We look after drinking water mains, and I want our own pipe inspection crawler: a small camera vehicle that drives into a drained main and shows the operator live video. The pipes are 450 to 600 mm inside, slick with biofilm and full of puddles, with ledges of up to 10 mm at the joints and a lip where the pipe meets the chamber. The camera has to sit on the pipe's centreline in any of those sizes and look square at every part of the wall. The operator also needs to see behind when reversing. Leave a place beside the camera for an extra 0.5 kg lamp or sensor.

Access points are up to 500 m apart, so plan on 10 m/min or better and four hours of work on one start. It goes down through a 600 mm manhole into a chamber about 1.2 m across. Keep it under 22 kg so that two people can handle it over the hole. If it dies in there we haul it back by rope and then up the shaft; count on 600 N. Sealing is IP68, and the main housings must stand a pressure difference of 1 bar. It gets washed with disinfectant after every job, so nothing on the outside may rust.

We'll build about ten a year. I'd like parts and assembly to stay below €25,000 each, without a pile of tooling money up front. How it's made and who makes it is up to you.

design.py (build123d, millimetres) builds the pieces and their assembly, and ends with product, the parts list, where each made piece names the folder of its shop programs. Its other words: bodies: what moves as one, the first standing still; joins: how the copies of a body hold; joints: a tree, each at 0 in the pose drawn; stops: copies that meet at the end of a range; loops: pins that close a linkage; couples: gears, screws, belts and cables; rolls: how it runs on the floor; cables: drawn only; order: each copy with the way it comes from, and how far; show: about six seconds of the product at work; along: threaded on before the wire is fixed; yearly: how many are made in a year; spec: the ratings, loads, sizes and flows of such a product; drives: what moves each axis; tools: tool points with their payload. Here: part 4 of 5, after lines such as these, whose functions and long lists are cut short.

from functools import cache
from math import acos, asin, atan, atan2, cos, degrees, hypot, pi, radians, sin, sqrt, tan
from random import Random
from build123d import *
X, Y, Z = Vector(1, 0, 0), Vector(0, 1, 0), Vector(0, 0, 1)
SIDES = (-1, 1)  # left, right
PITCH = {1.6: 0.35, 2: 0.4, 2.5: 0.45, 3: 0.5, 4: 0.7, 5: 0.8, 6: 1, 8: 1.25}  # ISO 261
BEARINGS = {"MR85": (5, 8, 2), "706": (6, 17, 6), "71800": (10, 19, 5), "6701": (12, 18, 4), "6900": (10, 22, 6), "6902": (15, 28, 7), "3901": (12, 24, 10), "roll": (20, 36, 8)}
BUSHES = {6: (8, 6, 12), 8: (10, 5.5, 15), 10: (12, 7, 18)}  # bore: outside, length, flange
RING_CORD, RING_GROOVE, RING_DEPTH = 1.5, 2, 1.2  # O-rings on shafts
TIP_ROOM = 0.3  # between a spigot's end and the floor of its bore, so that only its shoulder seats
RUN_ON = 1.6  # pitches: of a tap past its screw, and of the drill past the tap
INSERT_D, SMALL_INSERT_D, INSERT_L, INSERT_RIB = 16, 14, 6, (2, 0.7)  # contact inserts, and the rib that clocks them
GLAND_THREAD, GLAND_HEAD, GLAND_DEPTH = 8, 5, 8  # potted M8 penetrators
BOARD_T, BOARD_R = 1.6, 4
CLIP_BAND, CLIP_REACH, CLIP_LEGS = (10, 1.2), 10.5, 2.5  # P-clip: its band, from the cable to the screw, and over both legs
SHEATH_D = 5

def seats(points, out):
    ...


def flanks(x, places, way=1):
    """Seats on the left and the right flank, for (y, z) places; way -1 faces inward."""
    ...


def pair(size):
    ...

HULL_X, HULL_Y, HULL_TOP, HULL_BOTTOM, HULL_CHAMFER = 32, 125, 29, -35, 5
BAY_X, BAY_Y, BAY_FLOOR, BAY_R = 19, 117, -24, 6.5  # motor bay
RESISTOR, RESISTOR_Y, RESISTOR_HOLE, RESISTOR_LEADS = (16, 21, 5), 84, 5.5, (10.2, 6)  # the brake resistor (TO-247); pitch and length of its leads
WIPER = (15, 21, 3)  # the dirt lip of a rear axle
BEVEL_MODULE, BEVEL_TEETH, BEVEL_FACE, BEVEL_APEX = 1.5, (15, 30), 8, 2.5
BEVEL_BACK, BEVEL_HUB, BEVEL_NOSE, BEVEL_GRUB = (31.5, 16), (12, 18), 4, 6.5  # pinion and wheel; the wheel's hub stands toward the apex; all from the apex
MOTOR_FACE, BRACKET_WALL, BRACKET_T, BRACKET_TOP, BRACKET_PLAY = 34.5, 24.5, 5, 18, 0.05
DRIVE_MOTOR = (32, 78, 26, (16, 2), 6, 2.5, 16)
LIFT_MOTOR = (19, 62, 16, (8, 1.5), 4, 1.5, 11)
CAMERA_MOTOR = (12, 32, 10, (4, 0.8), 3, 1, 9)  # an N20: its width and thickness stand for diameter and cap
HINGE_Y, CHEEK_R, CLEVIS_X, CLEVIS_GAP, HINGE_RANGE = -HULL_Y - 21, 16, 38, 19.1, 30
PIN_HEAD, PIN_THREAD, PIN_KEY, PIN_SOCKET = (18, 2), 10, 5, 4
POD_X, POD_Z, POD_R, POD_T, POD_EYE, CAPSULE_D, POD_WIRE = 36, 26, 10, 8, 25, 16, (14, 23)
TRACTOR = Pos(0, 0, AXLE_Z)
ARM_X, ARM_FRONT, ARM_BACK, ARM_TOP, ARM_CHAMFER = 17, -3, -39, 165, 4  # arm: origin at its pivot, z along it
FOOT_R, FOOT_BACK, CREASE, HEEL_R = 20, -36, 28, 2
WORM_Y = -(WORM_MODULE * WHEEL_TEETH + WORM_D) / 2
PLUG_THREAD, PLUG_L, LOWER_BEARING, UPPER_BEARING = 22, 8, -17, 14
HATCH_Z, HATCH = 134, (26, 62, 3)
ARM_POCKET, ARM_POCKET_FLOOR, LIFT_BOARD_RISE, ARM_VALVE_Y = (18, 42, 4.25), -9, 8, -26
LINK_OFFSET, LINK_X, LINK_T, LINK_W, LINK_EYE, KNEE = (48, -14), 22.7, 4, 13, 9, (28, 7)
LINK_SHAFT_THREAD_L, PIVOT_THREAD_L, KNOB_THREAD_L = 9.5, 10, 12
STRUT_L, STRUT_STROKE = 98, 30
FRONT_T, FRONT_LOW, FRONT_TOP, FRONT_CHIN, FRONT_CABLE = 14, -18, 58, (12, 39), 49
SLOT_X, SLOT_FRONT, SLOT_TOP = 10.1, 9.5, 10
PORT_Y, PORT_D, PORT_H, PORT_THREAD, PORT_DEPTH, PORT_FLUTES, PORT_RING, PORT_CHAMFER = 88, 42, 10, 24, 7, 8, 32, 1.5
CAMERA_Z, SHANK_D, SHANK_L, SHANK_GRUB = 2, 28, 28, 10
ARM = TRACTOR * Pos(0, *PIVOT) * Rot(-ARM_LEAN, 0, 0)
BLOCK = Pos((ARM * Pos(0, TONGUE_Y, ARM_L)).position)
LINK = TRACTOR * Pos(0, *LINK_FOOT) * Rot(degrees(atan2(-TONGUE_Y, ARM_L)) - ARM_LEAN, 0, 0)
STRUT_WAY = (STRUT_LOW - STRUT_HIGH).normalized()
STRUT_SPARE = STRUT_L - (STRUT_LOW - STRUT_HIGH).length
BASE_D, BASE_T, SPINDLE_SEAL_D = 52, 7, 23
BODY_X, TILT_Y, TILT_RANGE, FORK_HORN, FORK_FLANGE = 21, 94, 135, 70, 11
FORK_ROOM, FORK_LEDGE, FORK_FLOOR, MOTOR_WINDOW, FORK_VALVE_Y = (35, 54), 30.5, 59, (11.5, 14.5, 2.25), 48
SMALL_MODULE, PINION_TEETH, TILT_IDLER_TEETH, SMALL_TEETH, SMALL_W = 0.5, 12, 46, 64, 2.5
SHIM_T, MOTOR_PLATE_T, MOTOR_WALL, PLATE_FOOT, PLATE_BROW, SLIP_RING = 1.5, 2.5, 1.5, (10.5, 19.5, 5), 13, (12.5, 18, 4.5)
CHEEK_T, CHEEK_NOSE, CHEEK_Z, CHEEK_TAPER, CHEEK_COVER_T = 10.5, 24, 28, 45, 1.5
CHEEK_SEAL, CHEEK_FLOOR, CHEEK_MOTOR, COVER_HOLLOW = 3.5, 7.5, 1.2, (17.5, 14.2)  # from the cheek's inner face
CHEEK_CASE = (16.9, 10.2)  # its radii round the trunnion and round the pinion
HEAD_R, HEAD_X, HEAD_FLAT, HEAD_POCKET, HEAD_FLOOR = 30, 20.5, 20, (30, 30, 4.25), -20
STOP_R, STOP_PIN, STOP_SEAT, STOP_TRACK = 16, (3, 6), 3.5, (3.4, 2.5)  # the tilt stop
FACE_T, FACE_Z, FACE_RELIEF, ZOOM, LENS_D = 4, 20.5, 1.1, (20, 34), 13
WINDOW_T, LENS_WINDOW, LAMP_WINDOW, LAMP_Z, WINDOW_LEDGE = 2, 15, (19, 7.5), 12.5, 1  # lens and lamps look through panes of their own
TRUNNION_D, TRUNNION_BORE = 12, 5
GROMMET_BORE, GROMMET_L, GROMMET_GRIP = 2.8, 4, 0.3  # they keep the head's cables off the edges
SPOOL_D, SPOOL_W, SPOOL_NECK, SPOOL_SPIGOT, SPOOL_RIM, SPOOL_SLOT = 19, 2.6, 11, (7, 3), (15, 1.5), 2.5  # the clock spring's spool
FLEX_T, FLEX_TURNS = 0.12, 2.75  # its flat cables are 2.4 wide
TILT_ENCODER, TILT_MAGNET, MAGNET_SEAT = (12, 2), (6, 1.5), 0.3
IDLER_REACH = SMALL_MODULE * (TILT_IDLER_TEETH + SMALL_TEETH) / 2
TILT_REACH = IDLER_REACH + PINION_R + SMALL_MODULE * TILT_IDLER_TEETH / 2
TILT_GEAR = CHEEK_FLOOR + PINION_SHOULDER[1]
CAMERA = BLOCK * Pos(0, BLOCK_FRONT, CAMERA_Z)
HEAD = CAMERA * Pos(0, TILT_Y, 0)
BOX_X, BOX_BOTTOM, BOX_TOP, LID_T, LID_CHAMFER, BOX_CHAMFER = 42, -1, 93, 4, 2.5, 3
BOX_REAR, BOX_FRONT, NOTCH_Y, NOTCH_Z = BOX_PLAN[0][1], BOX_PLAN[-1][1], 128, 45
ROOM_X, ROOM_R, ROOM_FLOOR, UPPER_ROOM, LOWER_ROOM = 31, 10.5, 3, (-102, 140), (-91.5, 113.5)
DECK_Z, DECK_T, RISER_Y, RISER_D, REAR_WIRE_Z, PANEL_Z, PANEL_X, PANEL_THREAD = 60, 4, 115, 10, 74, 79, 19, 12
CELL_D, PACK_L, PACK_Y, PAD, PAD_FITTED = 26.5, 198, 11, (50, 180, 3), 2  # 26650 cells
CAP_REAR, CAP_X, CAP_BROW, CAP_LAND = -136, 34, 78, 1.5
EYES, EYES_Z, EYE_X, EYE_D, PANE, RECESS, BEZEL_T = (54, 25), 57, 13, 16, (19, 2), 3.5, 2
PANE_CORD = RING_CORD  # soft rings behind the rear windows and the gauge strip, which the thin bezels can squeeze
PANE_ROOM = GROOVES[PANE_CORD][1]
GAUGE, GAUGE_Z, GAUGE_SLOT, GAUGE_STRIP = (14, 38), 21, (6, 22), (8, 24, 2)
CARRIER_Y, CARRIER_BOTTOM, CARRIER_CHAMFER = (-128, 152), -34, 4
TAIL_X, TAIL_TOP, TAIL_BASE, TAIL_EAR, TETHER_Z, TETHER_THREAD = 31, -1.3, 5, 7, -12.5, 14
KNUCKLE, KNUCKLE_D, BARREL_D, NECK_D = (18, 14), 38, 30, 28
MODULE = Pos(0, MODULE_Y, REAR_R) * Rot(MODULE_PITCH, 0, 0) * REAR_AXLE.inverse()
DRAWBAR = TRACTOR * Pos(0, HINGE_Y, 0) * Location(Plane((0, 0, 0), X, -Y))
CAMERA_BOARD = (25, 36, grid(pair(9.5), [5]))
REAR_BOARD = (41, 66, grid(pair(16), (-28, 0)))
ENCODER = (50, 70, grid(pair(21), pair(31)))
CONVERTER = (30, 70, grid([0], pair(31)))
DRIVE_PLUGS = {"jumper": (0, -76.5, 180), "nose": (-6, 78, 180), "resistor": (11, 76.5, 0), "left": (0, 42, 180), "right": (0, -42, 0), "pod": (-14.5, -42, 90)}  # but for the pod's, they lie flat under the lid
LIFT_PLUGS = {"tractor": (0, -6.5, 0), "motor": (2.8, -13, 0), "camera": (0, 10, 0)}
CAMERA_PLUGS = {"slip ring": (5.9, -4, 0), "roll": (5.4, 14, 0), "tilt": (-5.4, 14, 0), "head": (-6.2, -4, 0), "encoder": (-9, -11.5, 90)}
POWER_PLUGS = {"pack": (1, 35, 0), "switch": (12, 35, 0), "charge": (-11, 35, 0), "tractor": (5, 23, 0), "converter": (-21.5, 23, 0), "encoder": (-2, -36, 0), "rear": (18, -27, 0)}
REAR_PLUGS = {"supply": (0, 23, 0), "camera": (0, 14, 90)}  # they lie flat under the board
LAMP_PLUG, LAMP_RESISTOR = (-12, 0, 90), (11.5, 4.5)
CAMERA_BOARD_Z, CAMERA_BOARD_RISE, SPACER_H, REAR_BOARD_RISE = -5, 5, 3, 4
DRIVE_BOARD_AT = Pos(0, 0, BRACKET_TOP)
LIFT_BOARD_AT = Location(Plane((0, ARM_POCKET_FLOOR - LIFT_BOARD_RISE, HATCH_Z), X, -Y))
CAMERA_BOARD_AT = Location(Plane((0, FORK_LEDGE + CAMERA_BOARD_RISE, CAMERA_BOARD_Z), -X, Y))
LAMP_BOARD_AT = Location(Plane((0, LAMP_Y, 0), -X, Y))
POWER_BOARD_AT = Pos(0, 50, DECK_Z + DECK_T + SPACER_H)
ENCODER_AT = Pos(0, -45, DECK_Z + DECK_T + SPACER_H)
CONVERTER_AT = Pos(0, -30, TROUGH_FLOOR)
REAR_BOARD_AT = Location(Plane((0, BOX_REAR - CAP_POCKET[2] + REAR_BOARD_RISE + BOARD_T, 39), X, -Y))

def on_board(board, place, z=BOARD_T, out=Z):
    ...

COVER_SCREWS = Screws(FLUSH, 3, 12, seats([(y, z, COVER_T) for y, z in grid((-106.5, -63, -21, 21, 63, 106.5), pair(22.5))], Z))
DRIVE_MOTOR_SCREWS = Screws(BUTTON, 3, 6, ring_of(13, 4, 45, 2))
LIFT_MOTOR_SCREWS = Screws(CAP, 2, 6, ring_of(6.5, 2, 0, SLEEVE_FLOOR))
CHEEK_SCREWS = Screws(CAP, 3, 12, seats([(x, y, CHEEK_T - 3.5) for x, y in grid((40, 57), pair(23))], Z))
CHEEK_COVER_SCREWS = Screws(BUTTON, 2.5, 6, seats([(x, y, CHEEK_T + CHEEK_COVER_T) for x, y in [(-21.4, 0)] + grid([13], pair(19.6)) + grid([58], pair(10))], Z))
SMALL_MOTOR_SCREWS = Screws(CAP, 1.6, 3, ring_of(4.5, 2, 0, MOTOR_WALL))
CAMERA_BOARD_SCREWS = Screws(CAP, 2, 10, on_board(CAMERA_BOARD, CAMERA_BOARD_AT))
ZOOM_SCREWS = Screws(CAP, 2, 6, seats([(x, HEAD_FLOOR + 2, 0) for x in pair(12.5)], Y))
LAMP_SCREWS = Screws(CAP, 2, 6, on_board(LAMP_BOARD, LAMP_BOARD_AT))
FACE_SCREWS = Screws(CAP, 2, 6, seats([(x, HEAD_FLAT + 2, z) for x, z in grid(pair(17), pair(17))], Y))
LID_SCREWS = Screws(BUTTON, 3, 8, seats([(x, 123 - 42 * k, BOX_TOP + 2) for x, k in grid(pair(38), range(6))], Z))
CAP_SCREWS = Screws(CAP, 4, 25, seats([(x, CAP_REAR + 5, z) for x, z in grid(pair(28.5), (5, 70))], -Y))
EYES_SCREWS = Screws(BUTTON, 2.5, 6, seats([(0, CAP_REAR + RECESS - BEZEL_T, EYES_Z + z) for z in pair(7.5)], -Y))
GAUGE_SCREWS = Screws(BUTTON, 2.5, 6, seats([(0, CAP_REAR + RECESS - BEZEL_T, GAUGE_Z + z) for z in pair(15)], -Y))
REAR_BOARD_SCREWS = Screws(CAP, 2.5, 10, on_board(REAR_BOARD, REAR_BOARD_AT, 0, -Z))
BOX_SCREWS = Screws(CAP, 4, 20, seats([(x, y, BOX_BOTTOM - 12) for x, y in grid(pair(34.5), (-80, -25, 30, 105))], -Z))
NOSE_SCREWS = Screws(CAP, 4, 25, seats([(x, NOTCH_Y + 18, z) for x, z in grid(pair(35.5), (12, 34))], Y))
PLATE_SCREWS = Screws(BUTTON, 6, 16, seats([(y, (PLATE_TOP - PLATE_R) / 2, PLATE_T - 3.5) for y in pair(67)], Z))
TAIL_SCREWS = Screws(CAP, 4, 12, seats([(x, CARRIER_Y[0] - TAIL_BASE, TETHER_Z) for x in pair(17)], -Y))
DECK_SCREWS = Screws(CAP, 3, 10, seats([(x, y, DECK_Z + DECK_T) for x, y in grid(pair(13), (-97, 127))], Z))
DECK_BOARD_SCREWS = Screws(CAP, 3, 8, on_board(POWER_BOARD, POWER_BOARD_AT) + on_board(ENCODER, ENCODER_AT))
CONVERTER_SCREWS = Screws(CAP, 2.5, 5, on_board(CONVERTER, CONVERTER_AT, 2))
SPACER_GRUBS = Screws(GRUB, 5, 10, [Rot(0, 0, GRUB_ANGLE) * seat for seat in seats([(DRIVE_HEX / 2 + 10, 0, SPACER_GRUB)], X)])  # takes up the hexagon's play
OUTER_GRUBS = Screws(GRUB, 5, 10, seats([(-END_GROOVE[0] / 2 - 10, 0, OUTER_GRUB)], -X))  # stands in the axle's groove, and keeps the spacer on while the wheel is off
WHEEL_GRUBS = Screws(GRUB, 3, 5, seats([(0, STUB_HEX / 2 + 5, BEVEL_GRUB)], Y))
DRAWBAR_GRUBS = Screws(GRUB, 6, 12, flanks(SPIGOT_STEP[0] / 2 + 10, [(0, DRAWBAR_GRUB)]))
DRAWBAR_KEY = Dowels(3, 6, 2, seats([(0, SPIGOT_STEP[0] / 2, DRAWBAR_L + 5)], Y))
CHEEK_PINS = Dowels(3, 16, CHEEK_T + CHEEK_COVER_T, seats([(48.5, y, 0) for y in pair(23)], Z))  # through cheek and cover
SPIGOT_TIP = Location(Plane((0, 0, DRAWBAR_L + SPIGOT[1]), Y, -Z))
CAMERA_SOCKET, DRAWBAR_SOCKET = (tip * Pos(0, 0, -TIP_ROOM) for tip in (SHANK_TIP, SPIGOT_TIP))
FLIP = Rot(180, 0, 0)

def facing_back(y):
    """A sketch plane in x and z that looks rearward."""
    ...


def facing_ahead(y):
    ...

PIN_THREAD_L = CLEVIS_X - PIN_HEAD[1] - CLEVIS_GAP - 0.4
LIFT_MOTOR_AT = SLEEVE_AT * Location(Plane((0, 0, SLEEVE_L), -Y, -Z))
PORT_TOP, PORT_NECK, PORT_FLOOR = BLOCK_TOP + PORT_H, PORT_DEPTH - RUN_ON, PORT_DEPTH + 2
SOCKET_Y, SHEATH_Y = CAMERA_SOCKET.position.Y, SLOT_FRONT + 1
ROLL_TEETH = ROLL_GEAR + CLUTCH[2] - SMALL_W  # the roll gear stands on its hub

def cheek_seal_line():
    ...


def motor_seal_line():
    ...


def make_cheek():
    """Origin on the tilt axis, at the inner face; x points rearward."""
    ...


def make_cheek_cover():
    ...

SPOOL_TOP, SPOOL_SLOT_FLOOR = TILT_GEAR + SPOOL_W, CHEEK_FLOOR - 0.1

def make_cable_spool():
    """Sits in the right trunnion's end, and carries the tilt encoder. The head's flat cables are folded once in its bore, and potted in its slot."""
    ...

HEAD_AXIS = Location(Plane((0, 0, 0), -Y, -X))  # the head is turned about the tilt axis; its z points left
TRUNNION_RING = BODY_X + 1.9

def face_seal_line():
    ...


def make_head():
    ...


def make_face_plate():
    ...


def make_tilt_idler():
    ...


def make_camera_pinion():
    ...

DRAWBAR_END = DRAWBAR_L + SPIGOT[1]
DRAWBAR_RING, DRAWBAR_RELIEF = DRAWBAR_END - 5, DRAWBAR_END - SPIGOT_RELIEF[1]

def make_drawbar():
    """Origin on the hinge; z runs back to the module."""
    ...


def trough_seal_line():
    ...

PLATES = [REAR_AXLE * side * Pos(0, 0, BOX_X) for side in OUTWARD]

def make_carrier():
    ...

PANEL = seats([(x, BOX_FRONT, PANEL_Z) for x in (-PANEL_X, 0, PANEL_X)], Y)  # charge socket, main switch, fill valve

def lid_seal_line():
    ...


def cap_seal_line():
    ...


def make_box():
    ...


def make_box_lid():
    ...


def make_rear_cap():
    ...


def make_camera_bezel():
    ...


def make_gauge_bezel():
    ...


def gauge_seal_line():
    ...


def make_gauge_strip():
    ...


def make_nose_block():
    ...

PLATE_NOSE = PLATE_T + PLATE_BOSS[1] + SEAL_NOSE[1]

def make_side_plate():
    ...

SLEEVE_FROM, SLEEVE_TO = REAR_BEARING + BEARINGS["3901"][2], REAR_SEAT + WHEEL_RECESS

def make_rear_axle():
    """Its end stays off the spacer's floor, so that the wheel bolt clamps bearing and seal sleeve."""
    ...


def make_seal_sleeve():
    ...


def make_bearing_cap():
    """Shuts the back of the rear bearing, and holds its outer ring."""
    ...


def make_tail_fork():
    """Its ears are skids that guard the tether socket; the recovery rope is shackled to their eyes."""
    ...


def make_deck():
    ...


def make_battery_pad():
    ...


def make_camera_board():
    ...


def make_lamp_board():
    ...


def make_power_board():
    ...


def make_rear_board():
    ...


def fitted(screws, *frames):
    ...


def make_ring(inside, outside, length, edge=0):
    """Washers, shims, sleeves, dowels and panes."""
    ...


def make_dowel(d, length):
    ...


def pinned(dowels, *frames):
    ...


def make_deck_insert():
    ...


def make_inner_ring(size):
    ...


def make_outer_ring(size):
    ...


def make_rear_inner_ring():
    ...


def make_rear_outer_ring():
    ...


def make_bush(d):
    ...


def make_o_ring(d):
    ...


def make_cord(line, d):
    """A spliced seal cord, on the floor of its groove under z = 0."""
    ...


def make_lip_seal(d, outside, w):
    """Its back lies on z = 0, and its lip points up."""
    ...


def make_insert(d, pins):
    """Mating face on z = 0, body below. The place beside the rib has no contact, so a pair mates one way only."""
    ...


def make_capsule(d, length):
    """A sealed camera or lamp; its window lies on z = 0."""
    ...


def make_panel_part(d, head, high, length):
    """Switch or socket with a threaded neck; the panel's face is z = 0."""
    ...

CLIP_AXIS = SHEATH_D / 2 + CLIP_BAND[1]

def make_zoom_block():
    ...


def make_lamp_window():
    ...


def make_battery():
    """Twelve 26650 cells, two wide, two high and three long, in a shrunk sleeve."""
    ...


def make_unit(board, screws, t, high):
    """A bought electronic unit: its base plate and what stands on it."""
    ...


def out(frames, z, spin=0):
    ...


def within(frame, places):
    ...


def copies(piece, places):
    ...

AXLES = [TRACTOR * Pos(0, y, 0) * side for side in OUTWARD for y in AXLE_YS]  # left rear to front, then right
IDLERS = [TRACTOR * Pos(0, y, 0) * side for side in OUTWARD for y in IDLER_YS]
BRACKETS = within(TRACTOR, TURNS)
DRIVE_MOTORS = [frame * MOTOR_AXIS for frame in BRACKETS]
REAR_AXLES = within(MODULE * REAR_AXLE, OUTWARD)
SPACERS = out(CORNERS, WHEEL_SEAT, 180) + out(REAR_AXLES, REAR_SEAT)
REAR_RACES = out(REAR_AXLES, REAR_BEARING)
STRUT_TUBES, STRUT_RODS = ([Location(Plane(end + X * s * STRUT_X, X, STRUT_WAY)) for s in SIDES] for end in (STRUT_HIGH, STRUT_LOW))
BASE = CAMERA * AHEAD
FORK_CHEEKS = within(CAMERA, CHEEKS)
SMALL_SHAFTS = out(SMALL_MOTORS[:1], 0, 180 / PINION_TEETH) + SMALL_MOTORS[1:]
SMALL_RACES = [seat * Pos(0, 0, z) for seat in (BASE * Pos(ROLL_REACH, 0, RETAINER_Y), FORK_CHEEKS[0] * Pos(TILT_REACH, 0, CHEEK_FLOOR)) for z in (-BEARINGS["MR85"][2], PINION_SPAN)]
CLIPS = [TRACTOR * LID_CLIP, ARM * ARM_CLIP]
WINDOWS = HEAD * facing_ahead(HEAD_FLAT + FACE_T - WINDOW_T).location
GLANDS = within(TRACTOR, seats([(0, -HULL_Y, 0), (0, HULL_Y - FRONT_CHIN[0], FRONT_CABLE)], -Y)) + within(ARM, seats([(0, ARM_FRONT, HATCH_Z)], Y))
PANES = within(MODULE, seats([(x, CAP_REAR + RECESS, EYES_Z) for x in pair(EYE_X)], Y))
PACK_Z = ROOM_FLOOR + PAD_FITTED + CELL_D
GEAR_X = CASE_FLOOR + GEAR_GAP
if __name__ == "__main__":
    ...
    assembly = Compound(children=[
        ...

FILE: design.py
        *copies(make_camera_pinion(), out(SMALL_SHAFTS[:1], FORK_LEDGE - ROLL_TEETH - SMALL_W) + out(SMALL_SHAFTS[1:], TILT_GEAR - CHEEK_MOTOR)),  # Camera pinion
        *copies(make_outer_ring("MR85"), SMALL_RACES),  # Camera pinion bearing outer
        *copies(make_inner_ring("MR85"), SMALL_RACES),  # Camera pinion bearing inner
        CAMERA * CAMERA_BOARD_AT * make_camera_board(),  # Camera board-1
        *copies(make_ring(2.2, 4, CAMERA_BOARD_RISE), within(CAMERA, on_board(CAMERA_BOARD, CAMERA_BOARD_AT, -CAMERA_BOARD_RISE))),  # Camera board spacer
        *fitted(CAMERA_BOARD_SCREWS, CAMERA),  # Camera board screw
        *copies(make_cheek(), FORK_CHEEKS),  # Cheek
        *copies(make_cord(motor_seal_line(), 1), [frame * FLIP for frame in FORK_CHEEKS]),  # Cheek seal
        *fitted(CHEEK_SCREWS, *FORK_CHEEKS),  # Cheek screw
        *pinned(CHEEK_PINS, *FORK_CHEEKS),  # Cheek pin
        *copies(make_cheek_cover(), FORK_CHEEKS),  # Cheek cover
        *copies(make_cord(cheek_seal_line(), 1), out(FORK_CHEEKS, CHEEK_T)),  # Cheek cover seal
        *fitted(CHEEK_COVER_SCREWS, *FORK_CHEEKS),  # Cheek cover screw
        *copies(make_outer_ring("6701"), out(FORK_CHEEKS, CHEEK_SEAL)),  # Tilt bearing outer
        *copies(make_inner_ring("6701"), out(FORK_CHEEKS, CHEEK_SEAL)),  # Tilt bearing inner
        FORK_CHEEKS[1] * Pos(TILT_REACH, 0, CHEEK_MOTOR) * make_ring(GROMMET_BORE, CAMERA_MOTOR[3][0] + 0.1 + GROMMET_GRIP, GROMMET_L),  # Cheek grommet-1
        FORK_CHEEKS[1] * make_cable_spool(),  # Cable spool-1
        FORK_CHEEKS[1] * Pos(0, 0, SPOOL_TOP) * make_ring(0, *TILT_ENCODER),  # Tilt encoder-1
        FORK_CHEEKS[1] * Pos(0, 0, COVER_HOLLOW[1] + MAGNET_SEAT) * FLIP * make_ring(0, *TILT_MAGNET),  # Tilt magnet-1
        FORK_CHEEKS[0] * Pos(IDLER_REACH, 0, TILT_GEAR) * Rot(0, 0, 180 / TILT_IDLER_TEETH) * make_tilt_idler(),  # Tilt idler-1
        FORK_CHEEKS[0] * Pos(IDLER_REACH, 0, CHEEK_FLOOR - 5.2) * make_dowel(3, 8),  # Tilt idler pin-1
        FORK_CHEEKS[0] * Pos(STOP_R, 0, STOP_SEAT - STOP_PIN[1]) * make_dowel(*STOP_PIN),  # Tilt stop pin-1
        HEAD * HEAD_AXIS * make_head(),  # Camera head-1
        *copies(make_o_ring(9.5), [HEAD * HEAD_AXIS * Pos(0, 0, z) for z in pair(TRUNNION_RING)]),  # Trunnion seal
        HEAD * seats([(HEAD_POCKET[0] / 2, 0, 0)], X)[0] * make_ring(GROMMET_BORE, TRUNNION_BORE + GROMMET_GRIP, GROMMET_L),  # Trunnion grommet-1
        HEAD * make_zoom_block(),  # Zoom block-1
        *fitted(ZOOM_SCREWS, HEAD),  # Zoom screw
        HEAD * LAMP_BOARD_AT * make_lamp_board(),  # Lamp board-1
        *fitted(LAMP_SCREWS, HEAD),  # Lamp board screw
        HEAD * make_face_plate(),  # Face plate-1
        WINDOWS * make_ring(0, LENS_WINDOW, WINDOW_T),  # Front window-1
        *copies(make_lamp_window(), [WINDOWS * Pos(0, z, 0) for z in pair(LAMP_Z)]),  # Lamp window

        HEAD * facing_ahead(HEAD_FLAT - RING_DEPTH / 2).location * make_o_ring(LENS_D),  # Light seal-1
        HEAD * facing_ahead(HEAD_FLAT).location * make_cord(face_seal_line(), 1),  # Face seal-1
        *fitted(FACE_SCREWS, HEAD),  # Face screw
        DRAWBAR * make_drawbar(),  # Drawbar-1
        *copies(make_bush(8), within(DRAWBAR, flanks(KNUCKLE[0], [(0, 0)]))),  # Hinge bush
        DRAWBAR * Pos(0, 0, DRAWBAR_RING) * make_o_ring(19.5),  # Drawbar seal-1
        DRAWBAR * SPIGOT_TIP * FLIP * make_insert(SMALL_INSERT_D, True),  # Drawbar plug-1
        DRAWBAR * DRAWBAR_SOCKET * make_insert(SMALL_INSERT_D, False),  # Drawbar socket-1
        *pinned(DRAWBAR_KEY, DRAWBAR),  # Drawbar key
        *fitted(DRAWBAR_GRUBS, DRAWBAR),  # Drawbar screw
        MODULE * make_carrier(),  # Carrier-1
        MODULE * Pos(0, 0, BOX_BOTTOM) * make_cord(trough_seal_line(), 2),  # Carrier seal-1
        MODULE * CONVERTER_AT * make_unit(CONVERTER, CONVERTER_SCREWS, 2, 14),  # Fibre converter-1
        *fitted(CONVERTER_SCREWS, MODULE),  # Converter screw
        MODULE * seats([(0, CARRIER_Y[0], TETHER_Z)], -Y)[0] * make_panel_part(TETHER_THREAD, 18, 24, 16),  # Tether socket-1
        MODULE * make_tail_fork(),  # Tail fork-1
        *fitted(TAIL_SCREWS, MODULE),  # Tail screw
        *copies(make_side_plate(), within(MODULE, PLATES)),  # Side plate
        *fitted(PLATE_SCREWS, *within(MODULE, PLATES)),  # Side plate screw
        *copies(make_rear_axle(), REAR_RACES),  # Rear axle
        *copies(make_rear_outer_ring(), REAR_RACES),  # Rear bearing outer
        *copies(make_rear_inner_ring(), REAR_RACES),  # Rear bearing inner
        *copies(make_bearing_cap(), out(REAR_AXLES, BOX_X)),  # Bearing cap
        *copies(make_seal_sleeve(), out(REAR_AXLES, SLEEVE_FROM)),  # Seal sleeve
        *copies(make_lip_seal(*WIPER), out(REAR_AXLES, BOX_X + PLATE_NOSE - WIPER[2])),  # Rear wiper
        MODULE * make_box(),  # Box-1
        *fitted(BOX_SCREWS, MODULE),  # Box screw
        MODULE * make_nose_block(),  # Nose block-1
        *fitted(NOSE_SCREWS, MODULE),  # Nose block screw
        MODULE * PANEL[0] * make_panel_part(PANEL_THREAD, 15, 8, 14),  # Charge socket-1
        MODULE * PANEL[1] * make_panel_part(PANEL_THREAD, 16, 5, 18),  # Main switch-1
        *copies(make_battery_pad(), [MODULE * Pos(0, PACK_Y, z) for z in (ROOM_FLOOR, DECK_Z - PAD[2])]),  # Battery pad
        MODULE * Pos(0, PACK_Y, PACK_Z) * make_battery(),  # Battery-1
        MODULE * make_deck(),  # Deck-1
        *fitted(DECK_SCREWS, MODULE),  # Deck screw
        MODULE * POWER_BOARD_AT * make_power_board(),  # Power board-1
        MODULE * ENCODER_AT * make_unit(ENCODER, DECK_BOARD_SCREWS, BOARD_T, 10),  # Video encoder-1
        *copies(make_deck_insert(), within(MODULE, out(DECK_BOARD_SCREWS.seats, -BOARD_T - SPACER_H))),  # Deck insert
        *copies(make_ring(3.2, 6, SPACER_H), within(MODULE, out(DECK_BOARD_SCREWS.seats, -BOARD_T - SPACER_H))),  # Deck spacer
        *fitted(DECK_BOARD_SCREWS, MODULE),  # Deck board screw
        MODULE * make_box_lid(),  # Box lid-1
        MODULE * Pos(0, 0, BOX_TOP) * make_cord(lid_seal_line(), 2),  # Lid seal-1
        *fitted(LID_SCREWS, MODULE),  # Lid screw
        MODULE * make_rear_cap(),  # Rear cap-1
        MODULE * facing_ahead(BOX_REAR).location * make_cord(cap_seal_line(), 2),  # Cap seal-1
        *fitted(CAP_SCREWS, MODULE),  # Cap screw
        *copies(make_ring(0, *PANE), PANES),  # Rear window
        *copies(make_o_ring(PANE[0] - 2 * PANE_CORD), out(PANES, PANE[1] + PANE_ROOM / 2)),  # Window seal
        PANES[0] * Pos(0, 0, PANE[1] + 1) * FLIP * make_capsule(14, 6),  # Rear camera-1
        MODULE * make_camera_bezel(),  # Camera bezel-1
        MODULE * make_gauge_strip(),  # Gauge strip-1
        MODULE * facing_back(CAP_REAR + RECESS + GAUGE_STRIP[2]).location * make_cord(gauge_seal_line(), PANE_CORD),  # Gauge seal-1
        MODULE * make_gauge_bezel(),  # Gauge bezel-1
        *fitted(EYES_SCREWS, MODULE) + fitted(GAUGE_SCREWS, MODULE),  # Bezel screw
        MODULE * REAR_BOARD_AT * make_rear_board(),  # Rear board-1
        *copies(make_ring(2.7, 5, REAR_BOARD_RISE), within(MODULE, on_board(REAR_BOARD, REAR_BOARD_AT))),  # Rear board spacer
        *fitted(REAR_BOARD_SCREWS, MODULE),  # Rear board screw
    ])


# ---------------------------------------------------------------- product
def n(piece, *numbers):
    return [f"{piece}-{k}" for k in numbers]


def all_of(piece, count):
    return n(piece, *range(1, count + 1))


def one(*pieces):
    return [f"{piece}-1" for piece in pieces]


def nth(k, *pieces):
    return [f"{piece}-{k}" for piece in pieces]


def share(piece, k, each):
    """The copies that belong to the kth of several like sets."""
    return n(piece, *range((k - 1) * each + 1, k * each + 1))


def spot(frame, *point):
    return list((frame * Pos(*point or (0, 0, 0))).position)


def aim(frame, way=Z):
    return list(Vector(spot(frame, *way)) - frame.position)


def female(screws):
    """The threads of a bought unit, which begin on its face z = 0."""
    return [{"male": False, "d": screws.d, "pitch": PITCH[screws.d], "from": [*spot(s)[:2], 0], "to": spot(s, 0, 0, -screws.length - 0.5)} for s in screws.seats]


def along(seat, male, d, pitch, start, end):
    return {"male": male, "d": d, "pitch": pitch, "from": spot(seat, 0, 0, -start), "to": spot(seat, 0, 0, -end)}


def male(d, pitch, start, end):
    return [along(Location(), True, d, pitch, start, end)]


def made(name, material, finish, **more):
    return {name: {"folder": name.lower().replace(" ", "_"), "material": material, "finish": finish, **more}}


def bought(what, material, finish, grams, **more):
    return {"bought": what, "material": material, "finish": finish, "grams": grams, **more}


def screw(screws):
    return {"bought": screws.bought, "finish": "stainless steel", "material": STAINLESS}


def cord(d, length):
    return bought(f"O-ring cord {d} mm, spliced to {length} mm", "rubber EPDM", "black rubber", round(d * d * length / 1000, 1))


def o_ring(size):
    return {"bought": f"ORING {size}", "material": "rubber EPDM"}


def bush(d):
    outside, length, flange = BUSHES[d]
    return bought(f"flanged plain bush {d} x {outside} x {length}, flange {flange}, plastic", "filled pa6 with solid lubricant", "dark grey plastic", 0.4)


def rings(piece, what, outer, inner, material="bearing steel"):
    return {f"{piece} {ring}": bought(what, material, "ground steel", grams) for ring, grams in (("outer", outer), ("inner", inner))}


def put(names, way, travel, **more):
    return {"put": [names] if isinstance(names, str) else names, "from": list(way), "travel": travel, **more}


def first(*names):
    return {"put": list(names)}


def group(name, *steps):
    return {"group": name, "steps": list(steps)}


def hinge(name, on, moves, frame, axis=X, **more):
    return {"name": name, "type": "hinge", "on": on, "moves": moves, "at": spot(frame), "axis": list(axis), **more}


def mesh(follows, drive, ratio, *between):
    return {"follows": follows, "drive": drive, "ratio": ratio, "between": list(between)}


def via(body, frame, *points):
    """Points of a cable, each a place and a heading in that frame."""
    return [[body, spot(frame, *p), aim(frame, Vector(way).normalized())] for p, way in points]


def out_of(board, plug, under=False):
    """The point of a cable that leaves a plug on a board."""
    return tuple(spot(board, *plug[:2], 0 if under else BOARD_T)), Vector(aim(board, -Z if under else Z))


def into(board, plug, under=False):
    point, way = out_of(board, plug, under)
    return point, -way


def sideways(board, plug, way, z=BOARD_T + 3):
    """The point of a cable that enters a plug which lies flat."""
    return tuple(spot(board, *plug[:2], z)), way


def cable(d, *parts, finish="black rubber"):
    return {"d": d, "finish": finish, "through": [point for part in parts for point in part]}


ALU, STAINLESS, GEAR_STEEL, BRASS = "aluminium 6061-T6", "stainless steel 304", "alloy steel 42CrMo4", "brass C360"
SHAFT_STEEL = "stainless steel 420"  # bar as sold, quenched and tempered to 800 MPa
SOFT_RUBBER = "silicone rubber, 50 Shore A"
SATIN, BRIGHT, BLACK = "aluminium", "stainless steel", "#17171a paint"
HARD_COAT, LIGHT_COAT, DARK_COAT, BLACK_COAT = (f"{colour} anodised aluminium" for colour in ("#6d7076", "#8b8c99", "#4a3a36", "#17171a"))
DRIVE_UNIT = "planetary gear motor 32 mm, 18 V 40 W, 74:1, 60 rpm, 2.5 N m, encoder"
LIFT_UNIT = "planetary gear motor 19 mm, 18 V 11 W, 231:1, 35 rpm, 0.6 N m, encoder"
CAMERA_UNIT = "N20 spur gear motor 10 x 12 mm, 12 V, 380:1, 85 rpm, 0.1 N m, encoder"
GAS_SPRING = f"stainless gas spring with eyes 3/10, stroke {STRUT_STROKE}, length {STRUT_L}, 60 N"
ROLL_BEARING = "sealed cross-roller bearing RB 2008, bore 20, outside 36, width 8"
REAR_UNIT = "sealed double-row angular contact ball bearing 3901-2RS, 12 x 24 x 10, stainless"
SLIP_UNIT = "capsule slip ring 12.5 mm, 8 ways, 2 A"
HANDS = {1: "left", 2: "right"}
OUT = {1: -X, 2: X}
AHEAD_OF = {1: Y, 2: -Y}  # where each side's motor lies
ARM_UP, ARM_AHEAD = Vector(aim(ARM)), Vector(aim(ARM, Y))
BOX_UP, BOX_AHEAD = Vector(aim(MODULE)), Vector(aim(MODULE, Y))


def bearing(piece, k):
    return nth(k, f"{piece} outer", f"{piece} inner")


def spacer_screws(k):
    return n("Spacer screw", k, k + len(SPACERS))


def spacer_set(k):
    return nth(k, "Spacer", "Wheel bolt", "Lock washer") + spacer_screws(k)


def corner_wheel(k, j):
    """The jth corner wheel, on the kth axle."""
    return nth(k, "Axle gear", "Hull bearing inner", "Axle bearing inner") + nth(j, "Axle", "Grit wheel", "Outer grit", "Inner grit", "Wheel cap") + spacer_set(j)


def side_bodies(s):
    hand, a = HANDS[s], 3 * s - 2
    return {
        f"{hand} rear axle": corner_wheel(a, 2 * s - 1),
        f"{hand} middle axle": nth(a + 1, "Axle gear", "Hull bearing inner", "Axle bearing inner") + nth(s, "Drive axle", "Bevel wheel", "Bevel wheel screw", "Middle hub", "Middle tyre", "Middle washer", "Middle bolt"),
        f"{hand} front axle": corner_wheel(a + 2, 2 * s),
        f"{hand} rear idler": nth(2 * s - 1, "Idler", "Idler bush"),
        f"{hand} front idler": nth(2 * s, "Idler", "Idler bush"),
        f"{hand} motor shaft": nth(s, "Drive motor shaft", "Bevel pinion", "Pinion bearing inner"),
        f"{hand} link": nth(s, "Link") + share("Link bush", s, 2),
        f"{hand} spring tube": nth(s, "Gas spring tube"),
        f"{hand} spring rod": nth(s, "Gas spring rod"),
        f"{hand} module wheel": nth(s, "Rear axle", "Rear bearing inner", "Seal sleeve", "Wheel flange", "Rear hub", "Rear tyre") + spacer_set(s + 4) + share("Hub screw", s, 3),
    }


def side_joints(s):
    hand, a = HANDS[s], 3 * s - 3
    return [
        hinge(f"{hand} drive", "tractor", f"{hand} rear axle", out(AXLES, HULL_X)[a]),
        hinge(f"{hand} middle axle", "tractor", f"{hand} middle axle", out(AXLES, HULL_X)[a + 1]),
        hinge(f"{hand} front axle", "tractor", f"{hand} front axle", out(AXLES, HULL_X)[a + 2]),
        hinge(f"{hand} rear idler", "tractor", f"{hand} rear idler", out(IDLERS, GEAR_X)[2 * s - 2]),
        hinge(f"{hand} front idler", "tractor", f"{hand} front idler", out(IDLERS, GEAR_X)[2 * s - 1]),
        hinge(f"{hand} motor", "tractor", f"{hand} motor shaft", DRIVE_MOTORS[s - 1], Y),
        hinge(f"{hand} link", "tractor", f"{hand} link", LINK * Pos(OUT[s] * LINK_X)),
        hinge(f"{hand} spring eye", "arm", f"{hand} spring tube", STRUT_TUBES[s - 1]),
        {"name": f"{hand} spring", "type": "slide", "on": f"{hand} spring tube", "moves": f"{hand} spring rod", "at": spot(STRUT_RODS[s - 1]), "axis": list(STRUT_WAY), "range": [STRUT_SPARE - STRUT_STROKE, STRUT_SPARE]},
        hinge(f"{hand} module wheel", "module", f"{hand} module wheel", REAR_RACES[s - 1] * Pos(0, 0, BEARINGS["3901"][2] / 2)),
    ]


def side_couples(s):
    hand, a, i = HANDS[s], 3 * s - 2, 2 * s - 1
    return [
        mesh(f"{hand} rear idler", f"{hand} drive", -1, f"Idler-{i}", f"Axle gear-{a}"),
        mesh(f"{hand} middle axle", f"{hand} rear idler", -1, f"Axle gear-{a + 1}", f"Idler-{i}"),
        mesh(f"{hand} front idler", f"{hand} middle axle", -1, f"Idler-{i + 1}", f"Axle gear-{a + 1}"),
        mesh(f"{hand} front axle", f"{hand} front idler", -1, f"Axle gear-{a + 2}", f"Idler-{i + 1}"),
        mesh(f"{hand} motor", f"{hand} middle axle", BEVEL_TEETH[1] / BEVEL_TEETH[0], f"Bevel pinion-{s}", f"Bevel wheel-{s}"),
    ]


def joined(how, pieces, to):
    return [[a, b, how] for a, b in zip(pieces, to * len(pieces) if len(to) == 1 else to)]


AXLE_NAMES = ["Axle-1", "Drive axle-1", "Axle-2", "Axle-3", "Drive axle-2", "Axle-4"]
COVER_OF_AXLE = n("Side cover", 1, 1, 1, 2, 2, 2)


def gear_case_steps(s):
    """Both bearings are pressed onto each axle by their inner rings, on the bench."""
    way, axles, idlers = OUT[s], range(3 * s - 2, 3 * s + 1), (2 * s - 1, 2 * s)
    return [
        put(n("Idler pin", *idlers), way, 25),
        *[step for k in axles for step in (
            group(f"axle {k}", first(AXLE_NAMES[k - 1]), put(f"Axle gear-{k}", -way, 30), put(bearing("Hull bearing", k), -way, 25), put(bearing("Axle bearing", k), way, 45)), put(f"@axle {k}", way, 35))],
        *[step for k in idlers for step in (group(f"idler {k}", first(f"Idler-{k}"), put(f"Idler bush-{k}", way, 10)), put(f"@idler {k}", way, 55))],
        {"put": [f"Bevel wheel-{s}"], "path": [list(-way * (BEVEL_BACK[1] - BEVEL_NOSE + 0.4)), list(Z * 60)]},
        {"put": [f"Bevel wheel screw-{s}"], "path": [list(Z * 5.7), list(-way * 4), list(Z * 30)]},  # its key reaches it through a gap of the teeth
    ]


def side_cover_steps(s):
    """The cover is pushed on by hand: the axles' cones open the greased lips, and the outer rings slide into their seats."""
    way = OUT[s]
    return [
        group(f"side cover {s}", first(f"Side cover-{s}"), put(share("Axle seal", s, 3), -way, 18), put(share("Axle wiper", s, 3), way, 8), put(f"Side seal-{s}", -way, 5)),
        put(f"@side cover {s}", way, 50),
        put(share("Side screw", s, len(COVER_SCREWS.seats)), way, 20),
    ]


def drive_motor_steps(s):
    """The pinion is pressed into its bearing on the bench, and both are pushed into the bracket by hand. The middle axle is drawn out a little, to let the pinion past its wheel."""
    way, k = AHEAD_OF[s], 3 * s - 1
    axle_set = nth(s, "Drive axle", "Bevel wheel", "Bevel wheel screw") + nth(k, "Axle gear") + bearing("Hull bearing", k) + bearing("Axle bearing", k)
    return [
        group(f"drive {s}", first(f"Motor bracket-{s}"), put(nth(s, "Drive motor", "Drive motor shaft"), way, 25), put(share("Drive motor screw", s, 4), -way, 15),
              group(f"pinion {s}", first(f"Bevel pinion-{s}"), put(bearing("Pinion bearing", s), way, 10)), put(f"@pinion {s}", -way, 15)),
        {"put": [f"@drive {s}"], "path": [list(way * 4), list(Z * 60)], "aside": {name: list(OUT[s] * 2) for name in axle_set}},
        put(share("Bracket screw", s, 2), Z, 65),
    ]


def spacer_steps(k, way, *wheel):
    """The wheel bolt draws wheel and spacer onto the axle; only then are the two set screws tightened."""
    grubs = [put(name, aim(SPACERS[k - 1] * screws.seats[0]), 18) for name, screws in zip(spacer_screws(k), (SPACER_GRUBS, OUTER_GRUBS))]
    return [put(f"Spacer-{k}", way, 35), *wheel, put(f"Lock washer-{k}", way, 15), put(f"Wheel bolt-{k}", way, 70), *grubs]


def wheel_steps(s):
    way = OUT[s]
    return [
        group(f"middle wheel {s}", first(f"Middle hub-{s}"), {"put": [f"Middle tyre-{s}"], "in_place": "poured"}),  # the tyres are pressed and vulcanised onto their hubs
        put(f"@middle wheel {s}", way, 25), put(f"Middle washer-{s}", way, 10), put(f"Middle bolt-{s}", way, 20),
        *[step for k in (2 * s - 1, 2 * s) for step in spacer_steps(
            k, way, group(f"grit wheel {k}", first(f"Grit wheel-{k}"), put(f"Outer grit-{k}", way, 15), put(f"Inner grit-{k}", -way, 15)), put(f"@grit wheel {k}", way, 20), put(f"Wheel cap-{k}", way, 10))],
        group(f"rear wheel {s}", first(f"Rear hub-{s}"), {"put": [f"Rear tyre-{s}"], "in_place": "poured"}, put(f"Wheel flange-{s}", -way, 15), put(share("Hub screw", s, 3), way, 40)),
        *spacer_steps(s + 4, way, put(f"@rear wheel {s}", way, 20)),
    ]


def rail_steps(s):
    way = OUT[s]
    return [
        group(f"rail {s}", first(f"Rail-{s}"), put(f"Strut spacer-{s + 2}", -way, 5), put(nth(s, "Gas spring tube", "Gas spring rod"), -way, 10), put(f"Strut pin-{s + 2}", -way, 15)),
        put(f"Strut spacer-{s}", way, 5), put(f"@rail {s}", way, 15), put(f"Strut pin-{s}", way, 15), put(share("Rail screw", s, 3), way, 20), put(f"Rail knob-{s}", way, 20), put(f"Pivot washer-{s}", way, 10), put(f"Pivot screw-{s}", way, 20), put(f"Link pin-{s}", way, 20),
    ]


def cheek_steps(s):
    way = OUT[s]
    motor = [put(nth(2, "Camera motor", "Camera motor shaft"), -way, 15), put(n("Camera motor screw", 3, 4), way, 12), put(bearing("Camera pinion bearing", 3), way, 10), put("Camera pinion-2", way, 10),
             put("Tilt idler pin-1", way, 12), put("Tilt stop pin-1", -way, 8)]
    gears = [*stretched("Clutch ring-2"), put("Camera gear-2", way, 10), *stretched("Tilt circlip-1"), put("Tilt idler-1", way, 10)]
    spool = [put("Cable spool-1", way, 10), put("Tilt encoder-1", way, 5)]
    return [
        group(f"cheek {s}", first(f"Cheek-{s}"), put(bearing("Tilt bearing", s), way, 12), put(f"Cheek seal-{s}", -way, 5), *(motor if s == 1 else [put("Cheek grommet-1", way, 12)])),
        put(share("Cheek pin", s, 2), way, 10), put(f"@cheek {s}", way, 40), put(share("Cheek screw", s, 4), way, 20), *(gears if s == 1 else spool),
        group(f"cheek cover {s}", first(f"Cheek cover-{s}"), put(bearing("Camera pinion bearing", 4) if s == 1 else "Tilt magnet-1", -way, 8)),
        put(f"Cheek cover seal-{s}", way, 5), put(f"@cheek cover {s}", way, 8), put(share("Cheek cover screw", s, 5), way, 12),
    ]


def side_plate_steps(s):
    way = OUT[s]
    return [
        group(f"side plate {s}", first(f"Side plate-{s}"), put(bearing("Rear bearing", s), -way, 20), put(f"Rear axle-{s}", -way, 50), put(f"Bearing cap-{s}", -way, 5),
              put(f"Rear wiper-{s}", way, 35), put(f"Seal sleeve-{s}", way, 35)),
        put(f"@side plate {s}", way, 10), put(share("Side plate screw", s, 2), way, 25),
    ]


def stretched(*names):
    # A circlip and a tolerance ring are opened; an O-ring is stretched over its shaft
    return [{"put": [name], "in_place": "opened"} for name in names]


def flat_cable(layer, plug, *end):
    """One of the head's flat cables. From the grommet in the right cheek it lies on edge, in a loose spiral round the spool: a clock spring, which tilting only winds and unwinds."""
    z, lift, steps = TILT_GEAR + SPOOL_W / 2, 1.5 * FLEX_T * layer, round(8 * FLEX_TURNS)
    inner, outer = SPOOL_D / 2 + lift, CHEEK_CASE[0] - 1 + lift
    on_circle = lambda x, r, k: ((x + r * cos(k * pi / 4), r * sin(k * pi / 4), z), (sin(k * pi / 4), -cos(k * pi / 4), 0))
    spiral = [on_circle(0, inner + (outer - inner) * k / steps, k) for k in range(steps, 0, -1)]
    slot = [on_circle(SPOOL_D / 4, SPOOL_D / 4 + lift, -k) for k in range(4)]
    return cable(FLEX_T, via("fork", CAMERA, out_of(CAMERA_BOARD_AT, CAMERA_PLUGS[plug]), ((13, 45, -lift), Y)),
                 via("fork", FORK_CHEEKS[1], ((TILT_REACH, lift, -5), Z), ((TILT_REACH, lift, CHEEK_FLOOR), Z), ((TILT_REACH - 3, -2 - lift, z), (-3, -2, 0)), *spiral),
                 via("camera head", FORK_CHEEKS[1], *slot), *end, finish="#c07820 plastic")


def through_trunnion(z, end):
    return via("camera head", HEAD, ((BODY_X + CHEEK_FLOOR, 0, z), -X), ((HEAD_POCKET[0] / 2, 0, z), -X), end)


DECK_TOP = POWER_BOARD_AT.position.Z + BOARD_T
LIFT_BOARD_TOP = LIFT_BOARD_AT.position.Y - BOARD_T
CAMERA_BOARD_TOP = CAMERA_BOARD_AT.position.Y + BOARD_T
MOTOR_END = MOTOR_FACE + DRIVE_MOTOR[1]
LOOM_Y, LOOM_Z = MOTOR_END + 2, HULL_TOP - 1  # the looms rise behind the motors, and run under the lid
RED = "#b02820 plastic"

# Rails: the 19.2 V pack (10 A) feeds the power board's 7 A fuse, and from there the main switch; the charge socket joins between the two.
#   19.2 V, 4.8 A at most, switched: drawbar plug and jumper to the drive board (two DRV8871, limited to 2.1 A, one for each drive motor and
#     its encoder lead), and on through a 1 A fuse, the nose inserts and the lift cable to the lift board (one DRV8871, limited to 0.45 A,
#     for the lift motor and its encoder lead). Wheels that are rolled or hauled while the motors' relay is open feed this rail: from 24.5 V a chopper
#     on the drive board, which lives on the rail itself, switches in the brake resistor (3.6 A, 88 W, into the hull), and a TVS takes the spikes.
#   12 V, 1.9 A, from the power board, never switched: video encoder, fibre converter, rear board (lamp, gauge, rear camera), and through a
#     1.5 A fuse the jumper. The drive board passes it through a 250 mA fuse to the reversing camera and lamp, and through a 1 A fuse, the
#     lift and the slip ring to the camera board (one DRV8848, limited to 0.28 A, for the roll and the tilt motor) and the zoom block.
#   Lamp, 11 V, 0.5 A, dimmed on the power board behind a 750 mA fuse: a core of its own along the same way to the lamp board.
#   Every plug on that way has two ground contacts, which return 0.75 A each at the lift board.
#   Each controller board makes its own 3.3 V for logic, sensors and encoders, and all share one serial bus. Drive and lift board take it
#     from either rail, so a stop leaves them on the bus.
#   Sensors: gravity on the drive board (gradient and list), the lift board (the arm's angle) and the camera board (the roll angle);
#     pressure on the drive board (hull), the lift board (arm), the camera board (camera) and the power board (box). The tilt encoder is absolute
#     and turns with the head, behind the tolerance ring; a flat cable takes it to the camera board. No axis runs onto a stop to find its zero.
#   The video of the head and of the reversing camera runs in screened cores, whose screens have contacts of their own up to the encoder's
#     differential inputs; a patch lead takes it and the operator's commands to the fibre converter.
#   The main switch cuts everything. The operator's stop button, or a lost link, drops the switched rail at the power board; that stops
#     wheels and lift, and the RUN core puts the bridge of roll and tilt to sleep. Without RUN, a relay on the drive board falls shut and
#     shorts both drive motors; it doesn't hang on the switched rail, which rolling wheels could feed.
CABLES = [
    cable(2.5, via("module", MODULE, ((-10, PACK_Y + PACK_L / 2, 45), Y), ((-10, 118, 53), Z), ((-9, 116, 72), Z), ((-4, 100, 84), -Y), into(POWER_BOARD_AT, POWER_PLUGS["pack"])), finish=RED),
    cable(2.5, via("module", MODULE, ((2, 132, PANEL_Z + 2), -Y), ((12, 100, PANEL_Z + 2), -Y), into(POWER_BOARD_AT, POWER_PLUGS["switch"])), finish=RED),
    cable(2, via("module", MODULE, ((-PANEL_X, 136, PANEL_Z), -Y), ((-14, 100, PANEL_Z + 2), -Y), into(POWER_BOARD_AT, POWER_PLUGS["charge"])), finish=RED),
    cable(2, via("module", MODULE, out_of(POWER_BOARD_AT, POWER_PLUGS["encoder"]), ((-7, 6, DECK_TOP + 8), -Y), ((-7, -19, DECK_TOP + 5), -Y))),
    cable(1.5, via("module", MODULE, out_of(POWER_BOARD_AT, POWER_PLUGS["rear"]), ((11, 0, 86), -Y), ((8, -80, 86), -Y), ((0, -100, REAR_WIRE_Z), -Y), ((0, -111, REAR_WIRE_Z), -Y), sideways(REAR_BOARD_AT, REAR_PLUGS["supply"], -Z, -1.5))),
    cable(1.5, via("module", MODULE, ((-EYE_X, -123.5, EYES_Z), Y), ((-EYE_X, -118.4, EYES_Z), Y), ((-EYE_X + 4.6, -113.8, EYES_Z - 0.5), X), sideways(REAR_BOARD_AT, REAR_PLUGS["camera"], X, -1.5))),
    cable(2.5, via("module", MODULE, out_of(POWER_BOARD_AT, POWER_PLUGS["tractor"]), ((7, 88, 87), Y), ((2.5, RISER_Y, 66), -Z), ((2.5, RISER_Y, 2), -Z), ((4, 106, -6), -Y), ((8, 88, -15), -Z), ((2, 100, -19), Y)), via("module", DRAWBAR, ((0, 0, DRAWBAR_END + 14), -Z), ((0, 0, DRAWBAR_END + TIP_ROOM + INSERT_L), -Z))),
    cable(2, via("module", MODULE, out_of(POWER_BOARD_AT, POWER_PLUGS["converter"]), ((-18, 88, 86), Y), ((-2, RISER_Y - 1.5, 66), -Z), ((-2, RISER_Y - 1.5, 1), -Z), ((-4, 106, -6), -Y), ((-8, 60, -20), -Y), ((-8, -4, -20), -Y))),
    cable(2, via("module", MODULE, ((18, -19, DECK_TOP + 5), Y), ((24, 20, 86), Y), ((20, 100, 88), Y), ((-1, RISER_Y + 2.5, 66), -Z), ((-1, RISER_Y + 2.5, 0), -Z), ((-1, 108, -8), -Y), ((-2, 60, -20), -Y), ((-2, -4, -20), -Y)), finish="#2a55a8 plastic"),  # patch lead
    cable(2, via("module", MODULE, ((6, -56, -18), -Y), ((0, -90, TETHER_Z), -Y), ((0, CARRIER_Y[0] + 16, TETHER_Z), -Y)), finish="#d8b820 plastic"),  # fibre
    cable(SHEATH_D, via("module", DRAWBAR, ((0, 0, DRAWBAR_END - INSERT_L), -Z), ((0, 0, 12), -Z)), via("tractor", GLANDS[0], ((0, 0, GLAND_HEAD), -Z), ((0, 0, -6), -Z))),
    cable(1.5, via("tractor", TRACTOR, ((0, 6 - HULL_Y, 0), Y), ((0, -LOOM_Y, 4.5), Z), ((0, -LOOM_Y, 16), Z), ((0, 8 - LOOM_Y, 22), Y), sideways(DRIVE_BOARD_AT, DRIVE_PLUGS["jumper"], Y)), finish=RED),
    cable(1.5, via("tractor", TRACTOR, ((0, HULL_Y - INSERT_L, 0), -Y), ((0, LOOM_Y, 4.5), Z), ((0, LOOM_Y, 16), Z), ((0, LOOM_Y - 8, 22), -Y), sideways(DRIVE_BOARD_AT, DRIVE_PLUGS["nose"], -Y)), finish=RED),
    *[cable(1.5, via("tractor", TRACTOR, ((s * RESISTOR_LEADS[0] / 2, RESISTOR_Y - RESISTOR_HOLE + RESISTOR[1] + RESISTOR_LEADS[1], BAY_FLOOR + RESISTOR[2] / 2), Y), ((15, MOTOR_END - s, -8), Z), ((15, MOTOR_END - s, 14), Z), ((13 + s, 100, 22), -Y),
                     sideways(DRIVE_BOARD_AT, DRIVE_PLUGS["resistor"], -Y)), finish=RED) for s in SIDES],
    *[cable(1.5, via("tractor", frame, ((-8, MOTOR_END - 4, 11), Z), ((-8, MOTOR_END - 12, 22), -Y), ((-8, 86, LOOM_Z), -Y), ((-5, 68, LOOM_Z), -Y), sideways(DRIVE_BOARD_AT, DRIVE_PLUGS["left"], -Y))) for frame in BRACKETS],
    *[cable(1.2, via("tractor", TRACTOR, ((s * 17.5, -HULL_Y - 3.7, POD_WIRE[1]), X * -s), ((s * POD_WIRE[0], -HULL_Y, POD_WIRE[1]), Y), ((s * POD_WIRE[0], -BAY_Y, POD_WIRE[1]), Y), ((s - 12, -86, LOOM_Z), Y), ((s - 14, -48, 27), Y), into(DRIVE_BOARD_AT, DRIVE_PLUGS["pod"]))) for s in SIDES],
    cable(1.2, via("tractor", TRACTOR, ((0, HULL_Y + INSERT_L, 0), Y), ((0, HULL_Y + 10.5, 4.5), Z), ((0, HULL_Y + 10.5, FRONT_CABLE - 4.5), Z), ((0, HULL_Y + 6, FRONT_CABLE), -Y), ((0, HULL_Y - 6, FRONT_CABLE), -Y)), finish=RED),
    # Between its two clips the lift cable has a free loop of 128 mm, which lies aslant between the links and keeps a radius of 18 mm or more at every height
    cable(SHEATH_D, via("tractor", GLANDS[1], ((0, 0, -6), Z), ((0, 0, GLAND_HEAD), Z)), via("tractor", TRACTOR, ((0, 50, 56), (0, -1, 0.2))),
          via("tractor", CLIPS[0], *[((0, y, CLIP_AXIS), Y) for y in pair(CLIP_BAND[0] / 2)]), via("tractor", TRACTOR, ((4.5, -70, 70), (0.5, -0.7, 0.5))),
          via("arm", CLIPS[1], *[((0, y, CLIP_AXIS), Y) for y in pair(CLIP_BAND[0] / 2)]), via("arm", ARM, ((5.5, 19, HATCH_Z - 16), (-0.35, 0, 1))), via("arm", GLANDS[2], ((0, 0, GLAND_HEAD), -Z), ((0, 0, -6), -Z))),
    cable(1.2, via("arm", ARM, ((0, ARM_POCKET_FLOOR, HATCH_Z), -Y), ((0, LIFT_BOARD_TOP - 6, HATCH_Z), -Y), ((-2.5, LIFT_BOARD_TOP - 12, HATCH_Z - 3.3), (-1, 0, -2)), into(LIFT_BOARD_AT, LIFT_PLUGS["tractor"])), finish=RED),

    cable(1.5, via("arm", ARM, ((0, WORM_Y, LIFT_MOTOR_AT.position.Z + LIFT_MOTOR[1]), Z), ((1.5, WORM_Y - 3, 114), Z), into(LIFT_BOARD_AT, LIFT_PLUGS["motor"]))),
    cable(2.8, via("arm", ARM, (out_of(LIFT_BOARD_AT, LIFT_PLUGS["camera"])[0], (0, -1, 1)), ((0, WORM_Y, 155), Z), ((0, WORM_Y, ARM_TOP + 2), Z)), via("head block", BLOCK, ((0, SLOT_FRONT, CAMERA_Z), Y), ((0, SOCKET_Y - INSERT_L, CAMERA_Z), Y))),
    cable(1, via("head block", BLOCK, ((0, SOCKET_Y - INSERT_L, CAMERA_Z + 3), -Y), ((0, PORT_Y + 5.2, CAMERA_Z + 7), Z), ((0, PORT_Y + 5.2, PORT_TOP - PORT_FLOOR - INSERT_L), Z))),
    cable(2.5, via("head block", BASE, ((0, 0, INSERT_L - SHANK_L), Z), ((0, 0, BASE_T - SLIP_RING[1]), Z)), finish=RED),
    cable(1.2, via("fork", CAMERA, ((0, FORK_LEDGE - 1, 0), Y), ((0, CAMERA_BOARD_TOP, 0), Y), ((-3, CAMERA_BOARD_TOP + 6, -4.5), (-2, 0, -3)), into(CAMERA_BOARD_AT, CAMERA_PLUGS["slip ring"])), finish=RED),
    cable(1.2, via("fork", CAMERA, out_of(CAMERA_BOARD_AT, CAMERA_PLUGS["roll"]), ((-5.4, 43, 10), Y), ((-4, 51, 11), Y), ((-1, FORK_FLOOR - 0.5, 15), Z))),
    cable(1.2, via("fork", CAMERA, out_of(CAMERA_BOARD_AT, CAMERA_PLUGS["tilt"]), ((6, 45, 11), Y), ((6, TILT_Y - TILT_REACH, CAMERA_MOTOR[0] / 2), -Z))),
    flat_cable(1, "head", through_trunnion(-0.5, ((ZOOM[0] / 2, 0, -0.5), -X))),
    flat_cable(2, "head", through_trunnion(0.5, into(LAMP_BOARD_AT, LAMP_PLUG, under=True))),
    flat_cable(3, "encoder", via("camera head", FORK_CHEEKS[1], ((0, -1, SPOOL_TOP), Z))),
]

product = {
    "name": "Pipe inspection crawler",
    "yearly": 10,
    "pieces": {
        **made("Hull", ALU, HARD_COAT), **made("Hull lid", ALU, HARD_COAT), **made("Side cover", ALU, HARD_COAT),
        **made("Axle", SHAFT_STEEL, BRIGHT), **made("Drive axle", SHAFT_STEEL, BRIGHT), **made("Axle gear", GEAR_STEEL, "steel"), **made("Idler", GEAR_STEEL, "steel"),
        **made("Motor bracket", ALU, SATIN), **made("Rear view pod", ALU, SATIN),
        **made("Clevis", STAINLESS, BRIGHT, threads=[along(seat, False, PIN_THREAD, 1.5, PIN_HEAD[1], CLEVIS_X - CLEVIS_GAP) for seat in flanks(CLEVIS_X, [(HINGE_Y, 0)])]),
        **made("Hinge pin", SHAFT_STEEL, BRIGHT, threads=male(PIN_THREAD, 1.5, 3, PIN_THREAD_L)),
        **made("Spacer", STAINLESS, BRIGHT), **made("Wheel cap", STAINLESS, BRIGHT), **made("Wheel flange", STAINLESS, BRIGHT),
        **made("Grit wheel", STAINLESS, BRIGHT), **{name: bought(f"tungsten carbide grit 1 mm in copper braze, {grams} g", "tungsten carbide", "#a97c6c paint", grams) for name, grams in (("Outer grit", 50), ("Inner grit", 25))},
        **made("Middle hub", ALU, SATIN), **made("Rear hub", ALU, SATIN), **made("Middle tyre", "rubber NR", "black rubber"), **made("Rear tyre", "rubber NR", "black rubber"),
        **made("Rail", STAINLESS, BRIGHT), **made("Link", STAINLESS, BRIGHT), **made("Link shaft", STAINLESS, BRIGHT), **made("Pivot shaft", SHAFT_STEEL, BRIGHT),
        **made("Rail knob", STAINLESS, BRIGHT, threads=male(5, 0.8, 1.6, KNOB_THREAD_L)),
        **made("Front plate", ALU, SATIN), **made("Front cover", STAINLESS, BRIGHT),
        **made("Arm", ALU, LIGHT_COAT, threads=[along(seats([(0, WORM_Y, -FOOT_R)], -Z)[0], False, PLUG_THREAD, 1, 0, PLUG_L + RUN_ON)]),
        **made("Arm cover", ALU, LIGHT_COAT), **made("Arm hub", ALU, SATIN),
        **made("Arm plug", STAINLESS, BRIGHT, threads=male(PLUG_THREAD, 1, 0, -PLUG_L)),
        **made("Worm", GEAR_STEEL, "steel"), **made("Motor sleeve", ALU, SATIN),
        **made("Head block", ALU, SATIN, threads=[along(seats([(0, PORT_Y, PORT_TOP)], Z)[0], False, PORT_THREAD, 1, 0, PORT_DEPTH)]),
        **made("Port cap", "acetal (POM)", "black plastic", threads=male(PORT_THREAD, 1, 1.6, PORT_NECK)),
        **made("Camera base", STAINLESS, BRIGHT), **made("Back plate", ALU, SATIN), **made("Fork body", ALU, SATIN), **made("Motor plate", ALU, SATIN),
        **made("Cheek", ALU, SATIN), **made("Cheek cover", STAINLESS, BRIGHT), **made("Camera head", ALU, SATIN), **made("Face plate", ALU, BLACK_COAT),
        **made("Camera gear", BRASS, "brass"), **made("Tilt idler", BRASS, "brass"), **made("Camera pinion", SHAFT_STEEL, BRIGHT), **made("Bearing retainer", ALU, SATIN), **made("Cable spool", "PA6", "white plastic"),
        **made("Drawbar", STAINLESS, BRIGHT), **made("Carrier", ALU, SATIN), **made("Box", ALU, SATIN), **made("Box lid", ALU, DARK_COAT), **made("Rear cap", ALU, SATIN),
        **made("Nose block", ALU, SATIN), **made("Side plate", ALU, SATIN), **made("Tail fork", ALU, BLACK_COAT),
        **made("Rear axle", SHAFT_STEEL, BRIGHT), **made("Seal sleeve", SHAFT_STEEL, BRIGHT), **made("Bearing cap", ALU, SATIN),
        **made("Camera bezel", ALU, HARD_COAT), **made("Gauge bezel", ALU, HARD_COAT), **made("Gauge strip", "acrylic", "#6f8cff plastic"),
        **made("Deck", "PA6", "white plastic"), **made("Battery pad", "foam", "dark grey foam"),
        **{name: entry for board in ("Drive", "Lift", "Camera", "Lamp", "Power", "Rear") for name, entry in made(f"{board} board", "FR4", "green plastic").items()},
        "Drive motor": bought(DRIVE_UNIT, "steel", "grey zinc steel", 340, threads=female(DRIVE_MOTOR_SCREWS)), "Drive motor shaft": bought(DRIVE_UNIT, "steel", "steel", 4.5),
        "Lift motor": bought(LIFT_UNIT, "steel", "grey zinc steel", 85, threads=female(LIFT_MOTOR_SCREWS)), "Lift motor shaft": bought(LIFT_UNIT, "steel", "steel", 1.6),
        "Camera motor": bought(CAMERA_UNIT, "steel", "grey zinc steel", 11, threads=female(SMALL_MOTOR_SCREWS)), "Camera motor shaft": bought(CAMERA_UNIT, "steel", "steel", 0.6),
        "Bevel wheel": bought("bevel gear module 1.5, 30 teeth, face 8, hexagon bore 7, case-hardened", "hardened steel", "blackened steel", 62, threads=[along(WHEEL_GRUBS.seats[0], False, 3, 0.5, -0.5, 4.3)]),
        "Bevel pinion": bought("bevel gear module 1.5, 15 teeth, face 8, D bore 6, hub turned to 10, case-hardened", "hardened steel", "blackened steel", 19),
        "Worm wheel": bought("throated worm wheel module 1.25, 24 teeth, right hand, bore 12", "aluminium bronze CuAl10Ni", "bronze", 59),
        "Gas spring tube": bought(GAS_SPRING, "stainless steel 316", BRIGHT, 22), "Gas spring rod": bought(GAS_SPRING, "stainless steel 316", BRIGHT, 5),
        **{f"{piece} {ring}": {"bought": f"BEARING {size}"} for piece, size in (("Hull bearing", "6900"), ("Pinion bearing", "6900"), ("Axle bearing", "6902")) for ring in ("outer", "inner")},
